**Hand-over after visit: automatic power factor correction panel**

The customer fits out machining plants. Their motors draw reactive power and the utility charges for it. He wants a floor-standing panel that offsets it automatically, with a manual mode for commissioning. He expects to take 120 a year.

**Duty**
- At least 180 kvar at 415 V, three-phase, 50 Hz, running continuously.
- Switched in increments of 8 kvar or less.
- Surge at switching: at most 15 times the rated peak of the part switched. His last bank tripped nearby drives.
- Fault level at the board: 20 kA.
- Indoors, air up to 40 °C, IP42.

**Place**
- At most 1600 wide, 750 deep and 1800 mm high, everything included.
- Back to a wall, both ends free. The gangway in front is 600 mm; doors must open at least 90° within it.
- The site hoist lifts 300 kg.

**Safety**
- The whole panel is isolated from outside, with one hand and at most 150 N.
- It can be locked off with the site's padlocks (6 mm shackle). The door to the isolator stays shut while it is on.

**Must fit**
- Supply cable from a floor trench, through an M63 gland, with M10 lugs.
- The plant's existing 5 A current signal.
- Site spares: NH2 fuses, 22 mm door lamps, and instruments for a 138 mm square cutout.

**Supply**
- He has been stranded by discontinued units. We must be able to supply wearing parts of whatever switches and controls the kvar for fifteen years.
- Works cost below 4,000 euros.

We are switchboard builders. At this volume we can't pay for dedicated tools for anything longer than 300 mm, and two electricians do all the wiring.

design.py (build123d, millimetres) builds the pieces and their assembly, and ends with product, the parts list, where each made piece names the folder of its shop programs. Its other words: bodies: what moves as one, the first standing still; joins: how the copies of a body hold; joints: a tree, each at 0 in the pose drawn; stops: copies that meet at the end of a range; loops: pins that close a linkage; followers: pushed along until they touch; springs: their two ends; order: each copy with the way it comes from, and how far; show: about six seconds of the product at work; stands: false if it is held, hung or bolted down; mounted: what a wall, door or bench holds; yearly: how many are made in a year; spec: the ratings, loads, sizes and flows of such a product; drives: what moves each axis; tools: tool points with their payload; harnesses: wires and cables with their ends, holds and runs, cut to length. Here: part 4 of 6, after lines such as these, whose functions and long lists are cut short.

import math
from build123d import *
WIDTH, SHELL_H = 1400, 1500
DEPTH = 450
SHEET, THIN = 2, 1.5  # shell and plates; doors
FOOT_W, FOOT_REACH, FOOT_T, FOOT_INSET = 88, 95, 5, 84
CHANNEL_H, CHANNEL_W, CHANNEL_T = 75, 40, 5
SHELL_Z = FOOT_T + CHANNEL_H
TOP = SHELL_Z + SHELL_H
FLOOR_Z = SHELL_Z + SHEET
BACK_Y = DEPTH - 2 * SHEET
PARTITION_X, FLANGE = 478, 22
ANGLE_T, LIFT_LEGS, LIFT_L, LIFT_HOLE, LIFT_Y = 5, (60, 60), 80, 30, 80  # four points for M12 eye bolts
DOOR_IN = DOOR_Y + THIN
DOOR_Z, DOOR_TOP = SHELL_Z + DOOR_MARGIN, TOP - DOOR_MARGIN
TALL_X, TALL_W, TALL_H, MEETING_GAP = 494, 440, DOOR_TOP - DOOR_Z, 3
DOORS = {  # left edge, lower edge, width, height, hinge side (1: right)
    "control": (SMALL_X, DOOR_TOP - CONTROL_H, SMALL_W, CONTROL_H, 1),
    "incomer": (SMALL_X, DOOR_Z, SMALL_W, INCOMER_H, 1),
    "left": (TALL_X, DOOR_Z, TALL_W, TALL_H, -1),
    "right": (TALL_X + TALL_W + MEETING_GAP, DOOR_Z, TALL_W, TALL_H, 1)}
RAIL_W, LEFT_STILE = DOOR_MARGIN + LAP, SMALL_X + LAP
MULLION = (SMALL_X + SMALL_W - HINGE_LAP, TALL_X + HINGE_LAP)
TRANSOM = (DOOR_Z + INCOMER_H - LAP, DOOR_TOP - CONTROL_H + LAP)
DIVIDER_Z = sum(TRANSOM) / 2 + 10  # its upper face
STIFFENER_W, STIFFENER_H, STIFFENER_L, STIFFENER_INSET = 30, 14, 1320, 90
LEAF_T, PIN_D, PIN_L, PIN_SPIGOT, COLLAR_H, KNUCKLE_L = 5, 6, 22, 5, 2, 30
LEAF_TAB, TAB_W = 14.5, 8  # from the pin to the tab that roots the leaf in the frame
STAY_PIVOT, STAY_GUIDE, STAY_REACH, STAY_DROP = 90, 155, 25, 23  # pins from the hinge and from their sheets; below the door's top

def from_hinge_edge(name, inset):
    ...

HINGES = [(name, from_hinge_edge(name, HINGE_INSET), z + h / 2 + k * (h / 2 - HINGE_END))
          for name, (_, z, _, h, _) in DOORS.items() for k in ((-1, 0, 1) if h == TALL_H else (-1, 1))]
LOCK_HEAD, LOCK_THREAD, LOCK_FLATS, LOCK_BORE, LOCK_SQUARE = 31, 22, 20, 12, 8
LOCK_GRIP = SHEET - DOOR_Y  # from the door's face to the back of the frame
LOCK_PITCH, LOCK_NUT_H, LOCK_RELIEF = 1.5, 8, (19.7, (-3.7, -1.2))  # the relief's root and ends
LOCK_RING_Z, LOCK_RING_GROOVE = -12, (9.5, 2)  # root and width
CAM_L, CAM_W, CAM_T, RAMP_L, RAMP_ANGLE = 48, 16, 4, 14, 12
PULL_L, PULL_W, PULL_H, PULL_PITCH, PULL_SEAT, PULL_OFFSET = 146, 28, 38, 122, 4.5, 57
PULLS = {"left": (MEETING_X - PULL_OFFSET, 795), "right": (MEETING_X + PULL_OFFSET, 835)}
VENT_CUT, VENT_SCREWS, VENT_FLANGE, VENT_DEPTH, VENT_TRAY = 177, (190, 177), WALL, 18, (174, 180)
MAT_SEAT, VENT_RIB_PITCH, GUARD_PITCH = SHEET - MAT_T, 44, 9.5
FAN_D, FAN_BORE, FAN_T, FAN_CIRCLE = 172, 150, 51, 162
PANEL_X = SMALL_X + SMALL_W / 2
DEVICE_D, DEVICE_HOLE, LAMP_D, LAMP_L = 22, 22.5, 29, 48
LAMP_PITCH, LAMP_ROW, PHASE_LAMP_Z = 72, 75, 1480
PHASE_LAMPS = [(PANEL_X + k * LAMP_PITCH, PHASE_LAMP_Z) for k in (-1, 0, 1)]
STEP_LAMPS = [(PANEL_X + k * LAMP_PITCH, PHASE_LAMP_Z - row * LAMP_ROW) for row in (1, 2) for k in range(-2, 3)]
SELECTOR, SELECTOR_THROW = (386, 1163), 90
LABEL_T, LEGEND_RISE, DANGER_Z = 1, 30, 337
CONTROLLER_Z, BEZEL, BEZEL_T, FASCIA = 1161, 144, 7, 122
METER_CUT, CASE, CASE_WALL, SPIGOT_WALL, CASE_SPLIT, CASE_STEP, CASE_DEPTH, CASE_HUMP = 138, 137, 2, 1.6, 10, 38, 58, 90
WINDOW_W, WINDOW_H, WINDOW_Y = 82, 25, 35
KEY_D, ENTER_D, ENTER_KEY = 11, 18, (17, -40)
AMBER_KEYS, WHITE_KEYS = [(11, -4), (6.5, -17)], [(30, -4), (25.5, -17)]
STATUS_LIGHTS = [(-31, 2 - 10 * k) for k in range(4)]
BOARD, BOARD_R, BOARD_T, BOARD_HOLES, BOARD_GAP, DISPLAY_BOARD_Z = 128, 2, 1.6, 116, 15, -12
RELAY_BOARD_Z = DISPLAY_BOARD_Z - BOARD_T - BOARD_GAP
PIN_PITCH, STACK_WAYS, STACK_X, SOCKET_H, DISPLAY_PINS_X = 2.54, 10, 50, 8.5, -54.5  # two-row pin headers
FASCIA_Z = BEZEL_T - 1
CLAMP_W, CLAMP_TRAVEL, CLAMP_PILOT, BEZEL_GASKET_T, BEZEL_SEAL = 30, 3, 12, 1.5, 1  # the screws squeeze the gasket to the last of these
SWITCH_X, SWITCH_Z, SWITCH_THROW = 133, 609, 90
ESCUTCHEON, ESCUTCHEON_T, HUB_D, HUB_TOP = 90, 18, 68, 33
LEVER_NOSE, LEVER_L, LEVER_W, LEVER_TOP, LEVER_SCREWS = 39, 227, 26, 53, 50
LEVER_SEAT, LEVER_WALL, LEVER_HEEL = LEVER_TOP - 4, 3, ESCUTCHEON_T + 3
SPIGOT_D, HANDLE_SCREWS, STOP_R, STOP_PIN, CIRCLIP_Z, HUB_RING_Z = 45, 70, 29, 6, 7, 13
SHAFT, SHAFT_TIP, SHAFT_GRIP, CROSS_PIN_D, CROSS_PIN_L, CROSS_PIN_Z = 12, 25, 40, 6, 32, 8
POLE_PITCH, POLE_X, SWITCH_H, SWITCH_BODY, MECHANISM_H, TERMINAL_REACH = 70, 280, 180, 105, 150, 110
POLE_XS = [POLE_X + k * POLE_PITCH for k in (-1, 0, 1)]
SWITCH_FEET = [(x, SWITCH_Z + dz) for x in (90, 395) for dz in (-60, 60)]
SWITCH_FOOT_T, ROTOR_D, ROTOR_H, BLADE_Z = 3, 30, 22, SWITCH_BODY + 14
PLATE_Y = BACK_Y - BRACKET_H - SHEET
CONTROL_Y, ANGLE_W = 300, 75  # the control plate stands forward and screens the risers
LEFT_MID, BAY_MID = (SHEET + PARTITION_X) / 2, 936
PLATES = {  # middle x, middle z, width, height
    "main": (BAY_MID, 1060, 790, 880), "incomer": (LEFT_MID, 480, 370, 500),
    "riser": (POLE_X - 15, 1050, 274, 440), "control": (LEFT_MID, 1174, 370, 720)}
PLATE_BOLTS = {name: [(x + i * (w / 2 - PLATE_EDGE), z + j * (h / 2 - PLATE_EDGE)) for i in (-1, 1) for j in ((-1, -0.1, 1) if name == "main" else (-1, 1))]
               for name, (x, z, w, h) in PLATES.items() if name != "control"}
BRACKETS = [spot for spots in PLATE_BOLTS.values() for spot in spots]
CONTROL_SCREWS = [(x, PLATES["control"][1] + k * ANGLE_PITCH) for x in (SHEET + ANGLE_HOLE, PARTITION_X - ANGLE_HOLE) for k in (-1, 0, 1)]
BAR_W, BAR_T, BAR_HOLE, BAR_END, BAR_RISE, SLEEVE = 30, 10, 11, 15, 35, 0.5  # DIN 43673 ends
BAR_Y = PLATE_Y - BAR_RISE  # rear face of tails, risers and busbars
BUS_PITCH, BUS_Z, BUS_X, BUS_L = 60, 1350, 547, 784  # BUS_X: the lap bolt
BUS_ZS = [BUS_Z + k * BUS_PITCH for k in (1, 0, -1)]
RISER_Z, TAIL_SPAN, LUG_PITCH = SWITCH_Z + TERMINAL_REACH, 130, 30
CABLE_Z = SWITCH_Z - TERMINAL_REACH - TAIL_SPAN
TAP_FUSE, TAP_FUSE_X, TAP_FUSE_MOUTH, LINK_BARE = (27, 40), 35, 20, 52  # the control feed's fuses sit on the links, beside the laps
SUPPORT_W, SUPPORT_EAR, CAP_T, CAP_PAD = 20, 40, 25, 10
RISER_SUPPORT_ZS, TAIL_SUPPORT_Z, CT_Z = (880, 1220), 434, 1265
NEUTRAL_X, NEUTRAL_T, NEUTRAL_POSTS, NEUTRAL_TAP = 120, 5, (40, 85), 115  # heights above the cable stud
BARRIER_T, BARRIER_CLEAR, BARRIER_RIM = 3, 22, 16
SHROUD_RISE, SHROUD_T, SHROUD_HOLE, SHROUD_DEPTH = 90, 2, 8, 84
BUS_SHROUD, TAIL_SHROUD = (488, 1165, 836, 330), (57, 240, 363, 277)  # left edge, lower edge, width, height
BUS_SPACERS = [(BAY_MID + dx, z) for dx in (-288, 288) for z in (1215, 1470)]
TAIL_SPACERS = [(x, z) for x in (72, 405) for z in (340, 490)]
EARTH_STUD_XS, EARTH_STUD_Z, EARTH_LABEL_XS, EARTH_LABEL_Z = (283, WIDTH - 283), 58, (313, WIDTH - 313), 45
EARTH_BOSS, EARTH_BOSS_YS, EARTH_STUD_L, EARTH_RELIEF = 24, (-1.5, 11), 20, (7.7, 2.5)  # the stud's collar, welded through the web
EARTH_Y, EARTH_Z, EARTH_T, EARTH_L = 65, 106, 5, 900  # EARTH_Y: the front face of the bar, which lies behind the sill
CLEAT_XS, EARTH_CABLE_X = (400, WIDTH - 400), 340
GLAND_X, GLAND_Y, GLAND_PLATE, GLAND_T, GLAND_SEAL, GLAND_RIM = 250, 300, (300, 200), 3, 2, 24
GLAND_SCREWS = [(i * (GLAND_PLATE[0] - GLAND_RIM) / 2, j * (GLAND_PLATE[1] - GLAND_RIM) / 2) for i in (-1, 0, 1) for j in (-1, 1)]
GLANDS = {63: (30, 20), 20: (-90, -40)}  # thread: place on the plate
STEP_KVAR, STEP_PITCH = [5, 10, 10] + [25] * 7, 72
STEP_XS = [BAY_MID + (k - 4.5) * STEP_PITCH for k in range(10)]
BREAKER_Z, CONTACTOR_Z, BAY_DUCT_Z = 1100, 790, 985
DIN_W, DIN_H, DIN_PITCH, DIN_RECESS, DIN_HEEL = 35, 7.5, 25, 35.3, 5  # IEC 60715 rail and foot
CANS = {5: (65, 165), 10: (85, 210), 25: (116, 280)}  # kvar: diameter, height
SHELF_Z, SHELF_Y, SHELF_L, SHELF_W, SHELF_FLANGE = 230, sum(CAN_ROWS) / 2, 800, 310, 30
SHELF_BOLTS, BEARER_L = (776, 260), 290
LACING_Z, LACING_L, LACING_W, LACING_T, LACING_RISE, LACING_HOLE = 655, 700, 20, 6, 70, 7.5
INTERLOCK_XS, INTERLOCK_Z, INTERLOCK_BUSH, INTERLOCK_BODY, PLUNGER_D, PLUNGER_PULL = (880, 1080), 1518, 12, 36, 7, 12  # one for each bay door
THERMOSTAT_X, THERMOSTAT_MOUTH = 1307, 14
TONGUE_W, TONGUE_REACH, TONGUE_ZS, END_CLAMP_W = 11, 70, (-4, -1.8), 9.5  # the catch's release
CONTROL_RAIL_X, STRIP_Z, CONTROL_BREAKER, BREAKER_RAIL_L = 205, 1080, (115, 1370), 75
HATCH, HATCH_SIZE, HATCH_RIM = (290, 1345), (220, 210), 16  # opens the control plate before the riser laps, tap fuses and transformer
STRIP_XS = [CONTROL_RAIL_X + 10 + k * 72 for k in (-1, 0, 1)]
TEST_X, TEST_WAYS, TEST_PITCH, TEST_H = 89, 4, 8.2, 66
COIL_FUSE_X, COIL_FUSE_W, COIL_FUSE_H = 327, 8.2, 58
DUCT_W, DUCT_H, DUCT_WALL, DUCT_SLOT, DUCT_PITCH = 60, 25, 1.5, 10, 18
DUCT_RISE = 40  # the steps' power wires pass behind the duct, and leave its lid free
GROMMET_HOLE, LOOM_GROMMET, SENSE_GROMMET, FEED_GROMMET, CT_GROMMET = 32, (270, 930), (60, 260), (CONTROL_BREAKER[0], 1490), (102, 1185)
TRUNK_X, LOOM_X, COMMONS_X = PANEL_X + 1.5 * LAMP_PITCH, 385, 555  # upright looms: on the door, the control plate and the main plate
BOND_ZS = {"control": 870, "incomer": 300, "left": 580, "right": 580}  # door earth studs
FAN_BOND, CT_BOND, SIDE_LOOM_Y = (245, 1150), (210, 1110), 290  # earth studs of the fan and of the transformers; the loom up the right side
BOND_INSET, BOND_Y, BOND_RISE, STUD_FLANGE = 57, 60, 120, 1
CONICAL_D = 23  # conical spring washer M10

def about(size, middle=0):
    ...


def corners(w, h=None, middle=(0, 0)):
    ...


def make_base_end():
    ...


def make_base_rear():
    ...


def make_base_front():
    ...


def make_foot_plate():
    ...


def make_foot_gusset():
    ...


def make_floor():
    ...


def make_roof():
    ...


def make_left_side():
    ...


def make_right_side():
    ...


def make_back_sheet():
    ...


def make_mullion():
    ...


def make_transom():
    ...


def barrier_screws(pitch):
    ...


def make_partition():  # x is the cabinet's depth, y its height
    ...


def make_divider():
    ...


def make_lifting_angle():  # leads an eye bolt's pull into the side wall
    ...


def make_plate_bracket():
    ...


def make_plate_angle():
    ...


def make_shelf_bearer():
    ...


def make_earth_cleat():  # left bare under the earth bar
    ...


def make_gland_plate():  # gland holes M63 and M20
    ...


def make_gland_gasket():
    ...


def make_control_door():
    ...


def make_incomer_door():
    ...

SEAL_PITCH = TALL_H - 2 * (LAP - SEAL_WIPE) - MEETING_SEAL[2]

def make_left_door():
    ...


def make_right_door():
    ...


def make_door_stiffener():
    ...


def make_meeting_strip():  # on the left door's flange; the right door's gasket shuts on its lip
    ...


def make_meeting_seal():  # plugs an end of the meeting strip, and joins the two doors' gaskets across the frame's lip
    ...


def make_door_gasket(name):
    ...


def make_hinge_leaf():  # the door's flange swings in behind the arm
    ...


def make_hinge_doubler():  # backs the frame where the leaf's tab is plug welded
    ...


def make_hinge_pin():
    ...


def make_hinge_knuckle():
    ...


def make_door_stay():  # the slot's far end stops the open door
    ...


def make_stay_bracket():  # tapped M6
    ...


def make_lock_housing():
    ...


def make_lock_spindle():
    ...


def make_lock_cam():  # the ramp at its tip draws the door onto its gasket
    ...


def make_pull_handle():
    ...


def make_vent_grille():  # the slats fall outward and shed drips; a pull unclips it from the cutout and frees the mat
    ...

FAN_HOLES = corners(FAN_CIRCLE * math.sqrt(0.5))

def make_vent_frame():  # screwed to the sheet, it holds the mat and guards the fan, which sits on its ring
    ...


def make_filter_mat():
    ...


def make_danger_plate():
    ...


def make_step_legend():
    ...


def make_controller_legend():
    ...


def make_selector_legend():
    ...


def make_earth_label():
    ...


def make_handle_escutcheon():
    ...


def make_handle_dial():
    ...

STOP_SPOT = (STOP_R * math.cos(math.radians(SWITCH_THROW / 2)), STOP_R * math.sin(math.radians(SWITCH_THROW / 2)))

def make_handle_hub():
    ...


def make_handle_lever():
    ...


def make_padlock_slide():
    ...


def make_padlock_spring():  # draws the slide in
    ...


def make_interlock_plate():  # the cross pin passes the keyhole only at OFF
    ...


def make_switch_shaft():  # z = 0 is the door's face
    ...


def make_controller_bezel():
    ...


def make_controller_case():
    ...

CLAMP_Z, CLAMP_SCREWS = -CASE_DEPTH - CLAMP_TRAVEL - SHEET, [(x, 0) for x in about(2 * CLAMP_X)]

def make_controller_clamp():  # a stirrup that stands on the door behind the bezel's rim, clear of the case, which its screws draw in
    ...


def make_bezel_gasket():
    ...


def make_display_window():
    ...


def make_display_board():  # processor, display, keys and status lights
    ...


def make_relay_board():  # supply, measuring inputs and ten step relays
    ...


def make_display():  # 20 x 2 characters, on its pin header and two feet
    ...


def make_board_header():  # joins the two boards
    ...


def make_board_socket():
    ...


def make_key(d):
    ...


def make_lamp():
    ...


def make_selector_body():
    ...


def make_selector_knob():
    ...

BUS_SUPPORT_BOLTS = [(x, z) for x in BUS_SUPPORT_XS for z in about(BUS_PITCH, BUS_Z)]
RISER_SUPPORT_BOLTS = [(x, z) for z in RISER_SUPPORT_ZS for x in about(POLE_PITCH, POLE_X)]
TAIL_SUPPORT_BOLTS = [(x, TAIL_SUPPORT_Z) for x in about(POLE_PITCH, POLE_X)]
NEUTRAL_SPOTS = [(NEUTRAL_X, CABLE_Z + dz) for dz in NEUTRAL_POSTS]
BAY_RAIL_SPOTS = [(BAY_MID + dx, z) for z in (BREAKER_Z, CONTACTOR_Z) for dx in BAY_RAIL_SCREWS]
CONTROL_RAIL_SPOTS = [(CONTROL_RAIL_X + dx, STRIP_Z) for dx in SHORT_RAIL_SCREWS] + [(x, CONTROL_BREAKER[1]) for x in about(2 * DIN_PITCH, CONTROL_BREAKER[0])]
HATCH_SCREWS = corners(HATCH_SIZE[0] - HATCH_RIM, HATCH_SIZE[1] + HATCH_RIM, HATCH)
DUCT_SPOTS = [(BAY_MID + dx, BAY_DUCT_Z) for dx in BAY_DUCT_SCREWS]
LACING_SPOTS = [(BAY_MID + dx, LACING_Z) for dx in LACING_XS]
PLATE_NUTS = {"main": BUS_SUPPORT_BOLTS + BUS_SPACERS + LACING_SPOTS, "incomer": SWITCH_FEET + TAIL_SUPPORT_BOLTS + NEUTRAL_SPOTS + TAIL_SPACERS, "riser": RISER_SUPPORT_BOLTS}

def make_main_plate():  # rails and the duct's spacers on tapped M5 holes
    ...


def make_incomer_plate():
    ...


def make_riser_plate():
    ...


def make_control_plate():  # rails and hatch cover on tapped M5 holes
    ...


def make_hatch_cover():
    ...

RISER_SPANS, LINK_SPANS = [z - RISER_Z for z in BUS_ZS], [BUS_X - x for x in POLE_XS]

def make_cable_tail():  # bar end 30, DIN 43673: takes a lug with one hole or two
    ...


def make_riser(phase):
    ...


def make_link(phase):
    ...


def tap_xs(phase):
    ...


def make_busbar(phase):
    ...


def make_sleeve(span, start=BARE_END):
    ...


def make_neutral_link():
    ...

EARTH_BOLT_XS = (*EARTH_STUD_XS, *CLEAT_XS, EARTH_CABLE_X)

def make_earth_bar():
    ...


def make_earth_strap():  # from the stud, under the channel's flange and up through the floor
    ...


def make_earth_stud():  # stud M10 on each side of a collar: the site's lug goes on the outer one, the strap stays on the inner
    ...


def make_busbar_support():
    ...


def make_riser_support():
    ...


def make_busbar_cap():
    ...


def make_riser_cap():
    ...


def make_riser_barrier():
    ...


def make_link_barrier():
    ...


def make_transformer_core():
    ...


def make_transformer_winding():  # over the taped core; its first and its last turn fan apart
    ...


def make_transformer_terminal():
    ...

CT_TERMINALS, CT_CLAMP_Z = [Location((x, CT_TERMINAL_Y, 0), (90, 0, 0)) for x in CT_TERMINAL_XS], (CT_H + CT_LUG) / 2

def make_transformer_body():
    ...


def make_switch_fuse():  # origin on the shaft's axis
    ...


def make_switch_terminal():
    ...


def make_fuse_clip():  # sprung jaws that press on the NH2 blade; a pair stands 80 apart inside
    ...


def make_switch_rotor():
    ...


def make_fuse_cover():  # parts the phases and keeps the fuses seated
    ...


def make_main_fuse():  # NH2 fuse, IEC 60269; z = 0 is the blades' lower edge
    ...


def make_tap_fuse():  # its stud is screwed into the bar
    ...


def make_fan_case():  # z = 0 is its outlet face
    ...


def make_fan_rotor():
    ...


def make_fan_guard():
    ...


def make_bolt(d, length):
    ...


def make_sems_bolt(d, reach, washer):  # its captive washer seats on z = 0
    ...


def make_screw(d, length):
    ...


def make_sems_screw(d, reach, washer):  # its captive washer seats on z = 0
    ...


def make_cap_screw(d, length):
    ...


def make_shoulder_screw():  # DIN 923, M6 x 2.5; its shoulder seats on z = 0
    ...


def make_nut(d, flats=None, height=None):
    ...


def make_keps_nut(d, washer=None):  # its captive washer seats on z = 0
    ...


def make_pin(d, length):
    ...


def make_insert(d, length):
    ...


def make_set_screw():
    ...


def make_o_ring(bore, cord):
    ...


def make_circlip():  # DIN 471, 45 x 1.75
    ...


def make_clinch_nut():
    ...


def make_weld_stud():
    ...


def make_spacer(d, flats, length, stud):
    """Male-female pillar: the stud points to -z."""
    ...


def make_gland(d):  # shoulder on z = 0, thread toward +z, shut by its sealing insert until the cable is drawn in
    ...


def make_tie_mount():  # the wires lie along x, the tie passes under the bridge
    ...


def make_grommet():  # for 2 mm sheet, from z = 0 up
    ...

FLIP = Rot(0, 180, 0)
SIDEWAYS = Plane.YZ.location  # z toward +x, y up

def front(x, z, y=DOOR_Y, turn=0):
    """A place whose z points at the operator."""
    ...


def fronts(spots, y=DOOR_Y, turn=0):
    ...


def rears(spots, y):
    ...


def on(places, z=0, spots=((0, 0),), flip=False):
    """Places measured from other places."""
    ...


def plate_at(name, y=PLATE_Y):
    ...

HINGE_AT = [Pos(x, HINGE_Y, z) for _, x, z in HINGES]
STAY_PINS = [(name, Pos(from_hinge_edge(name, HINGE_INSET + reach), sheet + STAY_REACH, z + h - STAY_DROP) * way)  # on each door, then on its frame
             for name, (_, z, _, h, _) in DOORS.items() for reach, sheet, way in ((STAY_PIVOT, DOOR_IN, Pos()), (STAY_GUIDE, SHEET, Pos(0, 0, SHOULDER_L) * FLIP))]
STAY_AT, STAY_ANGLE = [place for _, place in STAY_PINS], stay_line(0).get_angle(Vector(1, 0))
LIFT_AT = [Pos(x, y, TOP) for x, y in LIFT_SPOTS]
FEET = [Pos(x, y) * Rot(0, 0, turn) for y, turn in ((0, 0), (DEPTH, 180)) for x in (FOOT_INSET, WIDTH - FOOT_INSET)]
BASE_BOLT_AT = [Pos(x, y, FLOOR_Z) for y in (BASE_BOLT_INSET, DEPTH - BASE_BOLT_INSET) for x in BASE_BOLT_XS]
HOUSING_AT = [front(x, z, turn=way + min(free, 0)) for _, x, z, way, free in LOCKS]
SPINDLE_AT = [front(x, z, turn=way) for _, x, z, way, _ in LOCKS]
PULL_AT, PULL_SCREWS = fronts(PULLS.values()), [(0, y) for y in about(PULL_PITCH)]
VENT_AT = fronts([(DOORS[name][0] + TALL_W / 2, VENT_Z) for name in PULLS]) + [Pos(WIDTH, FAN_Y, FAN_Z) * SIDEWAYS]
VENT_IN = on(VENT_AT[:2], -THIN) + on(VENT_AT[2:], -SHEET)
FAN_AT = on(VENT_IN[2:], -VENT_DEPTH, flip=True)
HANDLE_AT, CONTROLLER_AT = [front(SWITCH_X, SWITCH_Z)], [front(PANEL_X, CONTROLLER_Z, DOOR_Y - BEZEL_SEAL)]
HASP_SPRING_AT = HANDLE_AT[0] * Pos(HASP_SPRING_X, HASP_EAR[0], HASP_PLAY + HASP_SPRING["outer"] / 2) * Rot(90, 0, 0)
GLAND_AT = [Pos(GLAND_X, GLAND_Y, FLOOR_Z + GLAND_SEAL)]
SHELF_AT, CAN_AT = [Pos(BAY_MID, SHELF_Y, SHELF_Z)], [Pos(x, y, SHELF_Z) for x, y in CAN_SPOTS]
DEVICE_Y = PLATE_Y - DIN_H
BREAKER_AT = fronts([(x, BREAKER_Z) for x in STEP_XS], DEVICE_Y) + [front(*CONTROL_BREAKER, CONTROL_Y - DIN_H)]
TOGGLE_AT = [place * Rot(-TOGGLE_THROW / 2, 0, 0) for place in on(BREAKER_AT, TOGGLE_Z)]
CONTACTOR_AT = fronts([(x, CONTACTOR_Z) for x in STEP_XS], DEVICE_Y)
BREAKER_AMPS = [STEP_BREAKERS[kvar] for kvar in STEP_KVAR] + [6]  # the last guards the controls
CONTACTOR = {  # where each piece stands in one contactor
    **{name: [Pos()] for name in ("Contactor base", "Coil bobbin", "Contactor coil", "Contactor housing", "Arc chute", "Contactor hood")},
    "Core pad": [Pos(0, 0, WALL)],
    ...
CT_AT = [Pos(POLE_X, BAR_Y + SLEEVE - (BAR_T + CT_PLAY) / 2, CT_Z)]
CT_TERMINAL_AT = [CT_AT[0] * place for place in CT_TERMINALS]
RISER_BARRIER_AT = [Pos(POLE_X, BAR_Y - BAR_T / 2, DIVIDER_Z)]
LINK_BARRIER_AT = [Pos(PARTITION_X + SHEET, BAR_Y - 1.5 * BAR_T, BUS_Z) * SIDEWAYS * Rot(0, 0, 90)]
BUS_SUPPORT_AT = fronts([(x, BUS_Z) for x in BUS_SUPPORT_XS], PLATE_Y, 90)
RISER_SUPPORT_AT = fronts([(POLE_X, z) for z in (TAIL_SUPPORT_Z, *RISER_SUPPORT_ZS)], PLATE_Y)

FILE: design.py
PHASES = ("Red", "Yellow", "Blue")
TAIL_AT, RISER_AT = (fronts([(x, z) for x in POLE_XS], BAR_Y, 90) for z in (CABLE_Z, RISER_Z))
LINK_AT = fronts(zip(POLE_XS, BUS_ZS), BAR_Y - BAR_T)
TAP_FUSE_AT = on(LINK_AT, BAR_T, [(TAP_FUSE_X, 0)])
LAP_AT = fronts([*zip(POLE_XS, BUS_ZS), *((BUS_X, z) for z in BUS_ZS)], BAR_Y - 2 * BAR_T)
TERMINAL_AT = fronts([(x, z) for z in about(2 * TERMINAL_REACH, SWITCH_Z) for x in POLE_XS], BAR_Y - BAR_T)
CABLE_SPOTS = [(x, CABLE_Z) for x in (*POLE_XS, NEUTRAL_X)]
CABLE_AT = fronts(CABLE_SPOTS[:3], BAR_Y - BAR_T) + fronts(CABLE_SPOTS[3:], BAR_Y - NEUTRAL_T)
TAP_AT = fronts([(tap_xs(phase)[k], BUS_ZS[phase]) for k in range(10) for phase in range(3)], BAR_Y - BAR_T) + [front(NEUTRAL_X, CABLE_Z + NEUTRAL_TAP, BAR_Y - NEUTRAL_T)]
EARTH_STUDS = [(x, EARTH_STUD_Z) for x in EARTH_STUD_XS]
EARTH_BOLT_AT = fronts([(x, EARTH_Z) for x in EARTH_BOLT_XS], EARTH_Y)
BOND_WALLS = {"control": (PARTITION_X, -1), "incomer": (PARTITION_X, -1), "left": (PARTITION_X + SHEET, 1), "right": (WIDTH - SHEET, -1)}
BOND_AT = (rears([(from_hinge_edge(name, BOND_INSET), z) for name, z in BOND_ZS.items()], DOOR_IN)
           + [Pos(x, BOND_Y, BOND_ZS[name] + BOND_RISE) * Rot(0, 90 * way, 0) for name, (x, way) in BOND_WALLS.items()]
           + [Pos(WIDTH - SHEET, *FAN_BOND) * Rot(0, -90, 0), Pos(SHEET, *CT_BOND) * Rot(0, 90, 0)])
INTERLOCK_AT = fronts([(x, INTERLOCK_Z) for x in INTERLOCK_XS], SHEET)
ROTOR_AT = [front(SWITCH_X, SWITCH_Z, PLATE_Y - MECHANISM_H)]

PHASE_ROW, STEP_ROW = PHASE_LAMP_Z - LAMP_ROW / 2, PHASE_LAMP_Z - 1.5 * LAMP_ROW
ABOVE_STRIPS, BELOW_STRIPS = STRIP_Z + 110, STRIP_Z - 120
TIES = {  # name: the piece that it sticks on, its place, the thickness of its bundle
    **{f"p{k}": ("Control door-1", rears([(x + LAMP_PITCH / 2, PHASE_ROW)], DOOR_IN)[0], 6) for k, (x, _) in enumerate(PHASE_LAMPS[:2])},
    **{f"s{k}": ("Control door-1", rears([(x + LAMP_PITCH / 2, STEP_ROW)], DOOR_IN)[0], 8) for k, (x, _) in enumerate(STEP_LAMPS[:3])},
    **{f"t{k}": ("Control door-1", front(TRUNK_X, z, DOOR_IN, 90) * FLIP, d) for k, (z, d) in enumerate(((1375, 8), (1275, 12), (1120, 14), (1030, 16)))},
    "sill": ("Divider-1", Pos(STRIP_XS[2] + 20, 130, DIVIDER_Z) * Rot(0, 0, 90), 16),
    "rise": ("Control plate-1", front(STRIP_XS[2], 900, CONTROL_Y, 90), 16),
    "low": ("Control plate-1", front(STRIP_XS[1] - 15, BELOW_STRIPS, CONTROL_Y), 11),
    "bay1": ("Control plate-1", front(LOOM_X, 1010, CONTROL_Y, 90), 14),
    "bay2": ("Control plate-1", front(LOOM_X, 1140, CONTROL_Y, 90), 14),
    "bay3": ("Control plate-1", front(STRIP_XS[2] + 45, ABOVE_STRIPS, CONTROL_Y), 14),
    "feed2": ("Control plate-1", front(STRIP_XS[0], ABOVE_STRIPS, CONTROL_Y, 90), 11),
    "feed1": ("Control plate-1", rears([(HATCH[0] - 90, FEED_GROMMET[1])], CONTROL_Y + SHEET)[0], 8),
    "commons": ("Main plate-1", front(COMMONS_X, CONTACTOR_Z + 70, PLATE_Y, 90), 5),
    "wall1": ("Left side-1", Pos(SHEET, SENSE_GROMMET[1], 650) * Rot(0, 90, 0), 5),
    "wall2": ("Left side-1", Pos(SHEET, SENSE_GROMMET[1], 920) * Rot(0, 90, 0), 5),
    "wall3": ("Left side-1", Pos(SHEET, SENSE_GROMMET[1], 1190) * Rot(0, 90, 0), 5),
    "fan1": ("Right side-1", Pos(WIDTH - SHEET, SIDE_LOOM_Y, 1250) * Rot(0, -90, 0), 6),
    "fan2": ("Right side-1", Pos(WIDTH - SHEET, SIDE_LOOM_Y, 1060) * Rot(0, -90, 0), 6),
    "eave": ("Right side-1", Pos(WIDTH - SHEET, SIDE_LOOM_Y, 1480) * Rot(0, -90, 0), 4),
    "roof1": ("Roof-1", Pos(sum(INTERLOCK_XS) / 2, 180, TOP - SHEET) * Rot(180, 0, 90), 4),
    "roof2": ("Roof-1", Pos(1180, SIDE_LOOM_Y, TOP - SHEET) * FLIP, 4),
}

AT = {
    "Tie mount": [place for _, place, _ in TIES.values()],
    "Base front": [Pos(0, 0, FOOT_T)],
    "Base rear": [Pos(WIDTH, DEPTH, FOOT_T) * Rot(0, 0, 180)],
    "Base end": [Pos(0, DEPTH, FOOT_T) * Rot(0, 0, -90), Pos(WIDTH, 0, FOOT_T) * Rot(0, 0, 90)],
    "Foot plate": FEET,
    "Foot gusset": on(FEET, FOOT_T, [(x, 0) for x in about(FOOT_W - FOOT_T)]),
    "Base bolt": BASE_BOLT_AT,
    "Base nut": on(BASE_BOLT_AT, -SHEET - CHANNEL_T, flip=True),
    "Floor": [Pos(0, 0, SHELL_Z)],
    "Roof": [Pos(WIDTH, 0, TOP) * FLIP],
    "Left side": [Pos(0, 0, TOP) * Rot(0, 90, 0)],
    "Right side": [Pos(WIDTH, 0, SHELL_Z) * Rot(0, -90, 0)],
    "Back sheet": [front(WIDTH / 2, SHELL_Z + SHELL_H / 2, BACK_Y + SHEET)],
    "Mullion": [front(MULLION[0], TOP - RAIL_W, SHEET, -90)],
    "Transom": [front(LEFT_STILE, TRANSOM[0], SHEET)],
    "Partition": [Pos(PARTITION_X, 0, FLOOR_Z) * SIDEWAYS],
    "Divider": [Pos(0, 0, DIVIDER_Z)],

    "Lifting angle": [place * Rot(180, 0, turn) * Pos(0, -LIFT_HOLE, SHEET) for place, turn in zip(LIFT_AT, (-90, -90, 90, 90))],
    "Lifting nut": on(LIFT_AT, -SHEET - ANGLE_T, flip=True),
    "Blanking bolt": LIFT_AT,
    "Plate bracket": fronts(BRACKETS, BACK_Y),
    "Bracket clinch nut": rears(BRACKETS, PLATE_Y + 2 * SHEET),
    "Plate angle": [front(x, PLATES["control"][1], CONTROL_Y + SHEET, turn) for x, turn in ((SHEET, 0), (PARTITION_X, 180))],
    "Angle clinch nut": rears(CONTROL_SCREWS, CONTROL_Y + 2 * SHEET),
    "Shelf bearer": [Pos(x, SHELF_Y, FLOOR_Z) * Rot(0, 0, turn) for x, turn in zip(about(SHELF_BOLTS[0], BAY_MID), (0, 180))],
    "Bearer clinch nut": on(SHELF_AT, -2 * SHEET, corners(*SHELF_BOLTS), True),
    "Floor clinch nut": on(GLAND_AT, -GLAND_SEAL - SHEET, GLAND_SCREWS, True),
    "Gland gasket": on(GLAND_AT, -GLAND_SEAL),
    "Gland plate": GLAND_AT,
    "Gland plate screw": on(GLAND_AT, GLAND_T, GLAND_SCREWS),
    "Supply gland": on(GLAND_AT, 0, [GLANDS[63]]),
    "Supply gland nut": on(GLAND_AT, GLAND_T, [GLANDS[63]]),
    "Sensing gland": on(GLAND_AT, 0, [GLANDS[20]]),
    "Sensing gland nut": on(GLAND_AT, GLAND_T, [GLANDS[20]]),
    "Grommet": [Pos(PARTITION_X, *LOOM_GROMMET) * SIDEWAYS, Pos(*SENSE_GROMMET, DIVIDER_Z) * FLIP, *rears([FEED_GROMMET, CT_GROMMET], CONTROL_Y)],
    # earthing
    "Earth cleat": [Pos(x, EARTH_Y + EARTH_T, FLOOR_Z) for x in CLEAT_XS],
    "Earth strap": [Pos(x, EARTH_BOSS_YS[1], z) for x, z in EARTH_STUDS],
    "Earth stud": fronts(EARTH_STUDS, EARTH_BOSS_YS[0]),
    "Earth stud nut": fronts(EARTH_STUDS, EARTH_BOSS_YS[0]) + rears(EARTH_STUDS, EARTH_BOSS_YS[1] + EARTH_T),
    "Earth label": fronts([(x, EARTH_LABEL_Z) for x in EARTH_LABEL_XS], 0),
    "Earth bar": [front(WIDTH / 2, EARTH_Z, EARTH_Y)],
    "Earth bar bolt": EARTH_BOLT_AT,
    "Earth bar nut": [place * Pos(0, 0, -EARTH_T - behind) * FLIP for place, behind in zip(EARTH_BOLT_AT, (EARTH_T, EARTH_T, SHEET, SHEET, 0))],
    "Bonding stud": BOND_AT,
    "Bonding nut": on(BOND_AT, STUD_FLANGE),
    # doors
    **{f"{name.capitalize()} door": [front(*door[:2])] for name, door in DOORS.items()},
    **{f"{name.capitalize()} door gasket": [front(*door[:2], DOOR_IN)] for name, door in DOORS.items()},
    "Door stiffener": rears([(DOORS[name][0] + dx, DOOR_Z + TALL_H / 2) for name in PULLS for dx in (STIFFENER_INSET, TALL_W - STIFFENER_INSET)], DOOR_IN),
    "Meeting strip": [Pos(TALL_X + TALL_W, 0, DOOR_Z + TALL_H / 2)],
    "Meeting seal": [Pos(TALL_X + TALL_W, 0, z) for z in about(SEAL_PITCH, DOOR_Z + TALL_H / 2)],
    "Hinge leaf": [place * (Pos() if DOORS[hinge[0]][4] > 0 else FLIP) for place, hinge in zip(HINGE_AT, HINGES)],
    "Hinge doubler": rears([(x - DOORS[name][4] * LEAF_TAB, z) for name, x, z in HINGES], SHEET),
    "Hinge pin": on(HINGE_AT, LEAF_T / 2),
    "Hinge knuckle": on(HINGE_AT, LEAF_T / 2 + COLLAR_H),
    "Stay bracket": on(STAY_AT, 0, [(0, -STAY_REACH)], True),
    "Stay screw": STAY_AT,
    "Door stay": [place * Rot(0, 0, 90 + DOORS[name][4] * (90 - STAY_ANGLE)) for name, place in STAY_PINS[::2]],
    "Lock housing": HOUSING_AT,
    "Lock nut": on(HOUSING_AT, -THIN, flip=True),
    "Lock spindle": SPINDLE_AT,
    "Lock O-ring": on(SPINDLE_AT, LOCK_RING_Z),
    "Lock cam": on(SPINDLE_AT, -LOCK_GRIP),
    "Cam screw": on(SPINDLE_AT, -LOCK_GRIP - CAM_T, flip=True),
    "Pull handle": PULL_AT,
    "Pull screw": on(PULL_AT, PULL_SEAT, PULL_SCREWS),
    "Pull nut": on(PULL_AT, -THIN, PULL_SCREWS, True),
    "Danger plate": [front(PANEL_X, DANGER_Z)],
    "Step legend": fronts([(x, z + LEGEND_RISE) for x, z in STEP_LAMPS]),
    "Controller legend": [front(PANEL_X, CONTROLLER_Z + BEZEL / 2 + 15)],
    "Selector legend": [front(SELECTOR[0], SELECTOR[1] + 37)],
    # ventilation
    "Vent grille": VENT_AT,
    "Vent frame": VENT_IN,
    "Filter mat": on(VENT_IN, MAT_SEAT),
    "Vent screw": on(VENT_AT, 0, corners(*VENT_SCREWS)),
    "Fan insert": on(FAN_AT, 0, FAN_HOLES),
    "Fan case": FAN_AT,
    "Fan rotor": FAN_AT,
    "Fan guard": on(FAN_AT, FAN_T),
    "Fan screw": on(FAN_AT, FAN_T + 2, FAN_HOLES),
    # incomer handle
    "Handle escutcheon": HANDLE_AT,
    "Handle dial": on(HANDLE_AT, ESCUTCHEON_T),
    "Handle hub": HANDLE_AT,
    "Handle lever": HANDLE_AT,
    "Lever screw": on(HANDLE_AT, LEVER_SEAT, [(x, 0) for x in about(LEVER_SCREWS)]),
    "Hub stop pin": on(HANDLE_AT, ESCUTCHEON_T - 6, [STOP_SPOT]),
    "Hub O-ring": on(HANDLE_AT, HUB_RING_Z),
    "Hub circlip": on(HANDLE_AT, CIRCLIP_Z),
    "Padlock slide": HANDLE_AT,
    "Padlock spring": [HASP_SPRING_AT],
    "Interlock plate": on(HANDLE_AT, -THIN),
    "Escutcheon screw": on(HANDLE_AT, -THIN - SHEET, corners(HANDLE_SCREWS), True),
    "Switch shaft": HANDLE_AT,
    "Shaft cross pin": [HANDLE_AT[0] * Pos(-CROSS_PIN_L / 2, 0, CROSS_PIN_Z) * Rot(0, 90, 0)],
    "Shaft set screw": [ROTOR_AT[0] * Pos(0, SHAFT / 2 + 10, ROTOR_H / 2) * Rot(-90, 0, 0)],
    # controller and door instruments
    "Controller bezel": CONTROLLER_AT,
    "Controller case": CONTROLLER_AT,
    "Display window": on(CONTROLLER_AT, FASCIA_Z - LABEL_T, [(0, WINDOW_Y)]),
    "Light pipe": on(CONTROLLER_AT, DISPLAY_BOARD_Z + 2, STATUS_LIGHTS),
    "Bezel insert": on(CONTROLLER_AT, DISPLAY_BOARD_Z, corners(BOARD_HOLES), True),
    "Display board": on(CONTROLLER_AT, DISPLAY_BOARD_Z - BOARD_T),
    "Display": on(CONTROLLER_AT, DISPLAY_BOARD_Z, [(0, WINDOW_Y)]),
    "Amber key": on(CONTROLLER_AT, DISPLAY_BOARD_Z, AMBER_KEYS),
    "White key": on(CONTROLLER_AT, DISPLAY_BOARD_Z, WHITE_KEYS),
    "Enter key": on(CONTROLLER_AT, DISPLAY_BOARD_Z, [ENTER_KEY]),
    "Board spacer": on(CONTROLLER_AT, DISPLAY_BOARD_Z - BOARD_T, corners(BOARD_HOLES), True),
    "Board header": on(CONTROLLER_AT, DISPLAY_BOARD_Z - BOARD_T, [(STACK_X, 0)], True),
    "Board socket": on(CONTROLLER_AT, RELAY_BOARD_Z, [(STACK_X, 0)]),
    "Relay board": on(CONTROLLER_AT, RELAY_BOARD_Z, flip=True),
    "Case screw": on(CONTROLLER_AT, -CASE_STEP, corners(BOARD_HOLES), True),
    "Bezel gasket": on(CONTROLLER_AT, -BEZEL_SEAL),
    "Controller clamp": on(CONTROLLER_AT, CLAMP_Z),
    "Clamp screw": on(CONTROLLER_AT, CLAMP_Z, CLAMP_SCREWS, True),
    **{f"{colour} lamp": [front(*spot)] for colour, spot in zip(PHASES, PHASE_LAMPS)},
    "Step lamp": fronts(STEP_LAMPS),
    "Selector body": [front(*SELECTOR)],
    "Selector knob": [front(*SELECTOR, turn=SELECTOR_THROW / 2)],
    "Ring nut": rears([*PHASE_LAMPS, *STEP_LAMPS, SELECTOR], DOOR_IN),
    # plates
    **{f"{name.capitalize()} plate": plate_at(name) for name in PLATE_BOLTS},
    **{f"{name.capitalize()} plate clinch nut": rears(spots, PLATE_Y + SHEET) for name, spots in PLATE_NUTS.items()},
    "Plate bolt": fronts(BRACKETS, PLATE_Y),
    "Control plate": plate_at("control", CONTROL_Y),
    "Control plate screw": fronts(CONTROL_SCREWS, CONTROL_Y),
    "Hatch cover": fronts([HATCH], CONTROL_Y),
    "Cover screw": fronts(HATCH_SCREWS, CONTROL_Y - SHROUD_T),
    # incomer
    "Switch-fuse": [front(SWITCH_X, SWITCH_Z, PLATE_Y)],
    "Switch rotor": ROTOR_AT,
    "Switch screw": fronts(SWITCH_FEET, PLATE_Y - SWITCH_FOOT_T),
    "Main fuse": fronts([(x, SWITCH_Z) for x in POLE_XS], PLATE_Y - BLADE_Z),
    "Fuse clip": fronts([(x, z) for x in POLE_XS for z in about(110, SWITCH_Z)], PLATE_Y - BLADE_Z),
    "Switch terminal": [front(x, z, BAR_Y, turn) for z, turn in zip(about(2 * TERMINAL_REACH, SWITCH_Z), (180, 0)) for x in POLE_XS],
    "Fuse cover": [front(POLE_X, SWITCH_Z, PLATE_Y - SWITCH_BODY)],
    "Terminal bolt": TERMINAL_AT,
    "Cable tail": TAIL_AT,
    "Cable bolt": rears(CABLE_SPOTS, BAR_Y),
    "Cable nut": CABLE_AT,
    "Neutral insulator": fronts(NEUTRAL_SPOTS, PLATE_Y),
    "Neutral link": [front(NEUTRAL_X, CABLE_Z, BAR_Y, 90)],
    "Neutral screw": fronts(NEUTRAL_SPOTS, BAR_Y - NEUTRAL_T),
    # bars
    **{f"{colour} {piece}": [places[k]] for k, colour in enumerate(PHASES) for piece, places in (
        ("tail sleeve", TAIL_AT), ("riser", RISER_AT), ("riser sleeve", RISER_AT), ("link", LINK_AT), ("link sleeve", LINK_AT),
        ("busbar", fronts([(BUS_X, z) for z in BUS_ZS], BAR_Y)))},
    "Lap bolt": LAP_AT,
    "Lap nut": on(LAP_AT, -2 * BAR_T, flip=True),
    "Tap fuse": TAP_FUSE_AT,
    "Tap bolt": TAP_AT,
    "Busbar support": BUS_SUPPORT_AT,
    "Busbar cap": on(BUS_SUPPORT_AT, BAR_RISE + BAR_T + CAP_T, flip=True),
    "Riser support": RISER_SUPPORT_AT,
    "Riser cap": on(RISER_SUPPORT_AT, BAR_RISE + BAR_T + SLEEVE + CAP_T, flip=True),
    "Support bolt": fronts(BUS_SUPPORT_BOLTS, BAR_Y - BAR_T - CAP_T) + fronts(TAIL_SUPPORT_BOLTS + RISER_SUPPORT_BOLTS, BAR_Y - BAR_T - CAP_T - SLEEVE),
    "Riser barrier": RISER_BARRIER_AT,
    "Link barrier": LINK_BARRIER_AT,
    "Barrier screw": on(RISER_BARRIER_AT, BARRIER_T, barrier_screws(POLE_PITCH)) + on(LINK_BARRIER_AT, BARRIER_T, barrier_screws(BUS_PITCH)),
    **{f"Transformer {piece}": CT_AT for piece in ("core", "winding", "body")},
    "Transformer terminal": CT_TERMINAL_AT,
    "Transformer screw": CT_TERMINAL_AT,
    "Transformer clamp screw": [front(POLE_X, CT_Z + CT_CLAMP_Z, BAR_Y - BAR_T - SLEEVE - 16)],
    "Shroud spacer": fronts(BUS_SPACERS + TAIL_SPACERS, PLATE_Y),
    "Busbar shroud": fronts([BUS_SHROUD[:2]], PLATE_Y - SHROUD_RISE - SHROUD_T),
    "Terminal shroud": fronts([TAIL_SHROUD[:2]], PLATE_Y - SHROUD_RISE - SHROUD_T),
    "Shroud screw": fronts(BUS_SPACERS + TAIL_SPACERS, PLATE_Y - SHROUD_RISE - SHROUD_T),
    # steps and control gear
    "Step rail": fronts([(BAY_MID, BREAKER_Z), (BAY_MID, CONTACTOR_Z)], PLATE_Y),
    "Control rail": fronts([(CONTROL_RAIL_X, STRIP_Z)], CONTROL_Y),
    "Breaker rail": fronts([CONTROL_BREAKER], CONTROL_Y),
    "End clamp": fronts([(x, CONTACTOR_Z) for x in about(len(STEP_XS) * STEP_PITCH + END_CLAMP_W, BAY_MID)], DEVICE_Y),
    "Rail screw": fronts(BAY_RAIL_SPOTS, PLATE_Y - 1) + fronts(CONTROL_RAIL_SPOTS, CONTROL_Y - 1),
    **{f"Breaker {amps} A{part}": [place for place, a in zip(places, BREAKER_AMPS) if a == amps]
       for amps in BREAKER_AMPS for part, places in (("", BREAKER_AT), (" toggle", TOGGLE_AT))},
    **{name: [place * spot for place in CONTACTOR_AT for spot in spots] for name, spots in CONTACTOR.items()},
    "Thermostat": [front(THERMOSTAT_X, BREAKER_Z, DEVICE_Y)],
    "Door switch bracket": INTERLOCK_AT,
    "Door switch nut": INTERLOCK_AT,
    "Door switch": on(INTERLOCK_AT, -SHEET),
    "Door switch plunger": on(INTERLOCK_AT, -SHEET),
    "Lacing spacer": fronts(LACING_SPOTS, PLATE_Y),
    "Lacing bar": [front(BAY_MID, LACING_Z, PLATE_Y - LACING_RISE)],
    "Lacing screw": fronts(LACING_SPOTS, PLATE_Y - LACING_RISE - LACING_T),
    "Terminal strip": fronts([(x, STRIP_Z) for x in STRIP_XS], CONTROL_Y - DIN_H),
    "Test terminal": [front(TEST_X, STRIP_Z, CONTROL_Y - DIN_H)],
    "Coil fuse": [front(COIL_FUSE_X, STRIP_Z, CONTROL_Y - DIN_H)],
    "Duct spacer": fronts(DUCT_SPOTS, PLATE_Y),
    "Wire duct": [front(BAY_MID, BAY_DUCT_Z, PLATE_Y - DUCT_RISE)],
    "Duct lid": [front(BAY_MID, BAY_DUCT_Z, PLATE_Y - DUCT_RISE - DUCT_H)],
    "Duct screw": fronts(DUCT_SPOTS, PLATE_Y - DUCT_RISE - DUCT_WALL),
    "Capacitor shelf": on(SHELF_AT, -SHEET),
    "Shelf screw": on(SHELF_AT, 0, corners(*SHELF_BOLTS)),
    **{f"Capacitor {kvar} kvar{part}": [place for place, k in zip(on(CAN_AT, z), STEP_KVAR) if k == kvar]
       for kvar, (_, h) in CANS.items() for part, z in (("", 0), (" terminal", h))},
    "Capacitor nut": on(CAN_AT, -SHEET, flip=True),
}


def placed(name, piece):
    return [place * piece for place in AT[name]]


if __name__ == "__main__":
    assembly = Compound(children=[
        *placed("Tie mount", make_tie_mount()),  # Tie mount
        *placed("Base front", make_base_front()),  # Base front
        *placed("Base rear", make_base_rear()),  # Base rear
        *placed("Base end", make_base_end()),  # Base end
        *placed("Foot plate", make_foot_plate()),  # Foot plate
        *placed("Foot gusset", make_foot_gusset()),  # Foot gusset
        *placed("Base bolt", make_sems_bolt(10, 23, 20)),  # Base bolt
        *placed("Base nut", make_nut(10)),  # Base nut
        *placed("Floor", make_floor()),  # Floor
        *placed("Roof", make_roof()),  # Roof
        *placed("Left side", make_left_side()),  # Left side
        *placed("Right side", make_right_side()),  # Right side
        *placed("Back sheet", make_back_sheet()),  # Back sheet
        *placed("Mullion", make_mullion()),  # Mullion
        *placed("Transom", make_transom()),  # Transom
        *placed("Partition", make_partition()),  # Partition
        *placed("Divider", make_divider()),  # Divider
        *placed("Lifting angle", make_lifting_angle()),  # Lifting angle
        *placed("Lifting nut", make_nut(12, 19, 10)),  # Lifting nut
        *placed("Blanking bolt", make_sems_bolt(12, 17.5, 24)),  # Blanking bolt
        *placed("Plate bracket", make_plate_bracket()),  # Plate bracket
        *placed("Bracket clinch nut", make_clinch_nut()),  # Bracket clinch nut
        *placed("Plate angle", make_plate_angle()),  # Plate angle
        *placed("Angle clinch nut", make_clinch_nut()),  # Angle clinch nut
        *placed("Shelf bearer", make_shelf_bearer()),  # Shelf bearer
        *placed("Bearer clinch nut", make_clinch_nut()),  # Bearer clinch nut
        *placed("Floor clinch nut", make_clinch_nut()),  # Floor clinch nut
        *placed("Gland gasket", make_gland_gasket()),  # Gland gasket
        *placed("Gland plate", make_gland_plate()),  # Gland plate
        *placed("Gland plate screw", make_screw(6, 16)),  # Gland plate screw
        *placed("Supply gland", make_gland(63)),  # Supply gland
        *placed("Supply gland nut", make_nut(63, 70, 7)),  # Supply gland nut
        *placed("Sensing gland", make_gland(20)),  # Sensing gland
        *placed("Sensing gland nut", make_nut(20, 24, 4)),  # Sensing gland nut
        *placed("Grommet", make_grommet()),  # Grommet
        *placed("Earth cleat", make_earth_cleat()),  # Earth cleat
        *placed("Earth strap", make_earth_strap()),  # Earth strap
        *placed("Earth stud", make_earth_stud()),  # Earth stud
        *placed("Earth stud nut", make_keps_nut(10, CONICAL_D)),  # Earth stud nut
        *placed("Earth label", make_earth_label()),  # Earth label
        *placed("Earth bar", make_earth_bar()),  # Earth bar
        *placed("Earth bar bolt", make_sems_bolt(8, 23, 18)),  # Earth bar bolt
        *placed("Earth bar nut", make_nut(8)),  # Earth bar nut
        *placed("Bonding stud", make_weld_stud()),  # Bonding stud
        *placed("Bonding nut", make_keps_nut(6)),  # Bonding nut
        *placed("Control door", make_control_door()),  # Control door
        *placed("Incomer door", make_incomer_door()),  # Incomer door
        *placed("Left door", make_left_door()),  # Left door
        *placed("Right door", make_right_door()),  # Right door
        *placed("Control door gasket", make_door_gasket("control")),  # Control door gasket
        *placed("Incomer door gasket", make_door_gasket("incomer")),  # Incomer door gasket
        *placed("Left door gasket", make_door_gasket("left")),  # Left door gasket
        *placed("Right door gasket", make_door_gasket("right")),  # Right door gasket
        *placed("Door stiffener", make_door_stiffener()),  # Door stiffener
        *placed("Meeting strip", make_meeting_strip()),  # Meeting strip
        *placed("Meeting seal", make_meeting_seal()),  # Meeting seal
        *placed("Hinge leaf", make_hinge_leaf()),  # Hinge leaf
        *placed("Hinge doubler", make_hinge_doubler()),  # Hinge doubler
        *placed("Hinge pin", make_hinge_pin()),  # Hinge pin
        *placed("Hinge knuckle", make_hinge_knuckle()),  # Hinge knuckle
        *placed("Stay bracket", make_stay_bracket()),  # Stay bracket
        *placed("Stay screw", make_shoulder_screw()),  # Stay screw
        *placed("Door stay", make_door_stay()),  # Door stay
        *placed("Lock housing", make_lock_housing()),  # Lock housing
        *placed("Lock nut", make_nut(LOCK_THREAD, 27, LOCK_NUT_H)),  # Lock nut
        *placed("Lock spindle", make_lock_spindle()),  # Lock spindle
        *placed("Lock O-ring", make_o_ring(9.5, 1.5)),  # Lock O-ring
        *placed("Lock cam", make_lock_cam()),  # Lock cam
        *placed("Cam screw", make_sems_screw(4, 7, 12)),  # Cam screw
        *placed("Pull handle", make_pull_handle()),  # Pull handle
        *placed("Pull screw", make_screw(5, 16)),  # Pull screw
        *placed("Pull nut", make_keps_nut(5)),  # Pull nut
        *placed("Danger plate", make_danger_plate()),  # Danger plate
        *placed("Step legend", make_step_legend()),  # Step legend
        *placed("Controller legend", make_controller_legend()),  # Controller legend
        *placed("Selector legend", make_selector_legend()),  # Selector legend
        *placed("Vent grille", make_vent_grille()),  # Vent grille
        *placed("Vent frame", make_vent_frame()),  # Vent frame
        *placed("Filter mat", make_filter_mat()),  # Filter mat
        *placed("Vent screw", make_screw(3.5, 9.5)),  # Vent screw
        *placed("Fan insert", make_insert(4, 8)),  # Fan insert
        *placed("Fan case", make_fan_case()),  # Fan case
        *placed("Fan rotor", make_fan_rotor()),  # Fan rotor
        *placed("Fan guard", make_fan_guard()),  # Fan guard
        *placed("Fan screw", make_cap_screw(4, 60)),  # Fan screw
        *placed("Handle escutcheon", make_handle_escutcheon()),  # Handle escutcheon
        *placed("Handle dial", make_handle_dial()),  # Handle dial
        *placed("Handle hub", make_handle_hub()),  # Handle hub
        *placed("Handle lever", make_handle_lever()),  # Handle lever
        *placed("Lever screw", make_screw(5, 25)),  # Lever screw
        *placed("Hub stop pin", make_pin(STOP_PIN, 14)),  # Hub stop pin
        *placed("Hub O-ring", make_o_ring(41, 2.4)),  # Hub O-ring
        *placed("Hub circlip", make_circlip()),  # Hub circlip
        *placed("Padlock slide", make_padlock_slide()),  # Padlock slide
        *placed("Padlock spring", make_padlock_spring()),  # Padlock spring
        *placed("Interlock plate", make_interlock_plate()),  # Interlock plate
        *placed("Escutcheon screw", make_screw(4.2, 16)),  # Escutcheon screw
        *placed("Switch shaft", make_switch_shaft()),  # Switch shaft
        *placed("Shaft cross pin", make_pin(CROSS_PIN_D, CROSS_PIN_L)),  # Shaft cross pin
        *placed("Shaft set screw", make_set_screw()),  # Shaft set screw
        *placed("Controller bezel", make_controller_bezel()),  # Controller bezel
        *placed("Controller case", make_controller_case()),  # Controller case
        *placed("Display window", make_display_window()),  # Display window
        *placed("Light pipe", make_pin(3, 16)),  # Light pipe
        *placed("Bezel insert", make_insert(3, 5)),  # Bezel insert
        *placed("Display board", make_display_board()),  # Display board
        *placed("Display", make_display()),  # Display
        *placed("Amber key", make_key(KEY_D)),  # Amber key
        *placed("White key", make_key(KEY_D)),  # White key
        *placed("Enter key", make_key(ENTER_D)),  # Enter key
        *placed("Board spacer", make_spacer(3, 5.5, BOARD_GAP, 6)),  # Board spacer
        *placed("Board header", make_board_header()),  # Board header
        *placed("Board socket", make_board_socket()),  # Board socket
        *placed("Relay board", make_relay_board()),  # Relay board
        *placed("Case screw", make_screw(3, 16)),  # Case screw
        *placed("Bezel gasket", make_bezel_gasket()),  # Bezel gasket
        *placed("Controller clamp", make_controller_clamp()),  # Controller clamp
        *placed("Clamp screw", make_screw(3.5, 13)),  # Clamp screw
        *placed("Red lamp", make_lamp()),  # Red lamp
        *placed("Yellow lamp", make_lamp()),  # Yellow lamp
        *placed("Blue lamp", make_lamp()),  # Blue lamp
        *placed("Step lamp", make_lamp()),  # Step lamp
        *placed("Selector body", make_selector_body()),  # Selector body

        *placed("Selector knob", make_selector_knob()),  # Selector knob
        *placed("Ring nut", make_nut(DEVICE_D, 27, 8)),  # Ring nut
        *placed("Main plate", make_main_plate()),  # Main plate
        *placed("Incomer plate", make_incomer_plate()),  # Incomer plate
        *placed("Riser plate", make_riser_plate()),  # Riser plate
        *placed("Main plate clinch nut", make_clinch_nut()),  # Main plate clinch nut
        *placed("Incomer plate clinch nut", make_clinch_nut()),  # Incomer plate clinch nut
        *placed("Riser plate clinch nut", make_clinch_nut()),  # Riser plate clinch nut
        *placed("Plate bolt", make_sems_bolt(6, 14, 18)),  # Plate bolt
        *placed("Control plate", make_control_plate()),  # Control plate
        *placed("Control plate screw", make_screw(6, 16)),  # Control plate screw
        *placed("Hatch cover", make_hatch_cover()),  # Hatch cover
        *placed("Cover screw", make_screw(5, 8)),  # Cover screw
        *placed("Switch-fuse", make_switch_fuse()),  # Switch-fuse
        *placed("Switch rotor", make_switch_rotor()),  # Switch rotor
        *placed("Switch screw", make_screw(6, 16)),  # Switch screw
        *placed("Main fuse", make_main_fuse()),  # Main fuse
        *placed("Fuse clip", make_fuse_clip()),  # Fuse clip
        *placed("Switch terminal", make_switch_terminal()),  # Switch terminal
        *placed("Fuse cover", make_fuse_cover()),  # Fuse cover
        *placed("Terminal bolt", make_sems_bolt(10, 23, CONICAL_D)),  # Terminal bolt
        *placed("Cable tail", make_cable_tail()),  # Cable tail
        *placed("Cable bolt", make_bolt(10, 35)),  # Cable bolt
        *placed("Cable nut", make_keps_nut(10, CONICAL_D)),  # Cable nut
        *placed("Neutral insulator", make_spacer(6, 26, BAR_RISE, 8)),  # Neutral insulator
        *placed("Neutral link", make_neutral_link()),  # Neutral link
        *placed("Neutral screw", make_screw(6, 16)),  # Neutral screw
        *placed("Red tail sleeve", make_sleeve(TAIL_SPAN)),  # Red tail sleeve
        *placed("Red riser", make_riser(0)),  # Red riser
        *placed("Red riser sleeve", make_sleeve(RISER_SPANS[0])),  # Red riser sleeve
        *placed("Red link", make_link(0)),  # Red link
        *placed("Red link sleeve", make_sleeve(LINK_SPANS[0], LINK_BARE)),  # Red link sleeve
        *placed("Red busbar", make_busbar(0)),  # Red busbar
        *placed("Yellow tail sleeve", make_sleeve(TAIL_SPAN)),  # Yellow tail sleeve
        *placed("Yellow riser", make_riser(1)),  # Yellow riser
        *placed("Yellow riser sleeve", make_sleeve(RISER_SPANS[1])),  # Yellow riser sleeve
        *placed("Yellow link", make_link(1)),  # Yellow link
        *placed("Yellow link sleeve", make_sleeve(LINK_SPANS[1], LINK_BARE)),  # Yellow link sleeve
        *placed("Yellow busbar", make_busbar(1)),  # Yellow busbar
        *placed("Blue tail sleeve", make_sleeve(TAIL_SPAN)),  # Blue tail sleeve
        *placed("Blue riser", make_riser(2)),  # Blue riser
        *placed("Blue riser sleeve", make_sleeve(RISER_SPANS[2])),  # Blue riser sleeve
        *placed("Blue link", make_link(2)),  # Blue link
        *placed("Blue link sleeve", make_sleeve(LINK_SPANS[2], LINK_BARE)),  # Blue link sleeve
        *placed("Blue busbar", make_busbar(2)),  # Blue busbar
        *placed("Lap bolt", make_sems_bolt(10, 33, CONICAL_D)),  # Lap bolt
        *placed("Lap nut", make_keps_nut(10, CONICAL_D)),  # Lap nut
        *placed("Tap fuse", make_tap_fuse()),  # Tap fuse
        *placed("Tap bolt", make_sems_bolt(6, 14, 12)),  # Tap bolt
        *placed("Busbar support", make_busbar_support()),  # Busbar support
        *placed("Busbar cap", make_busbar_cap()),  # Busbar cap
        *placed("Riser support", make_riser_support()),  # Riser support
        *placed("Riser cap", make_riser_cap()),  # Riser cap
        *placed("Support bolt", make_sems_bolt(6, 78, 14)),  # Support bolt
        *placed("Riser barrier", make_riser_barrier()),  # Riser barrier
        *placed("Link barrier", make_link_barrier()),  # Link barrier
        *placed("Barrier screw", make_sems_bolt(4, 7, 9)),  # Barrier screw
        *placed("Transformer core", make_transformer_core()),  # Transformer core
        *placed("Transformer winding", make_transformer_winding()),  # Transformer winding
        *placed("Transformer body", make_transformer_body()),  # Transformer body
        *placed("Transformer terminal", make_transformer_terminal()),  # Transformer terminal
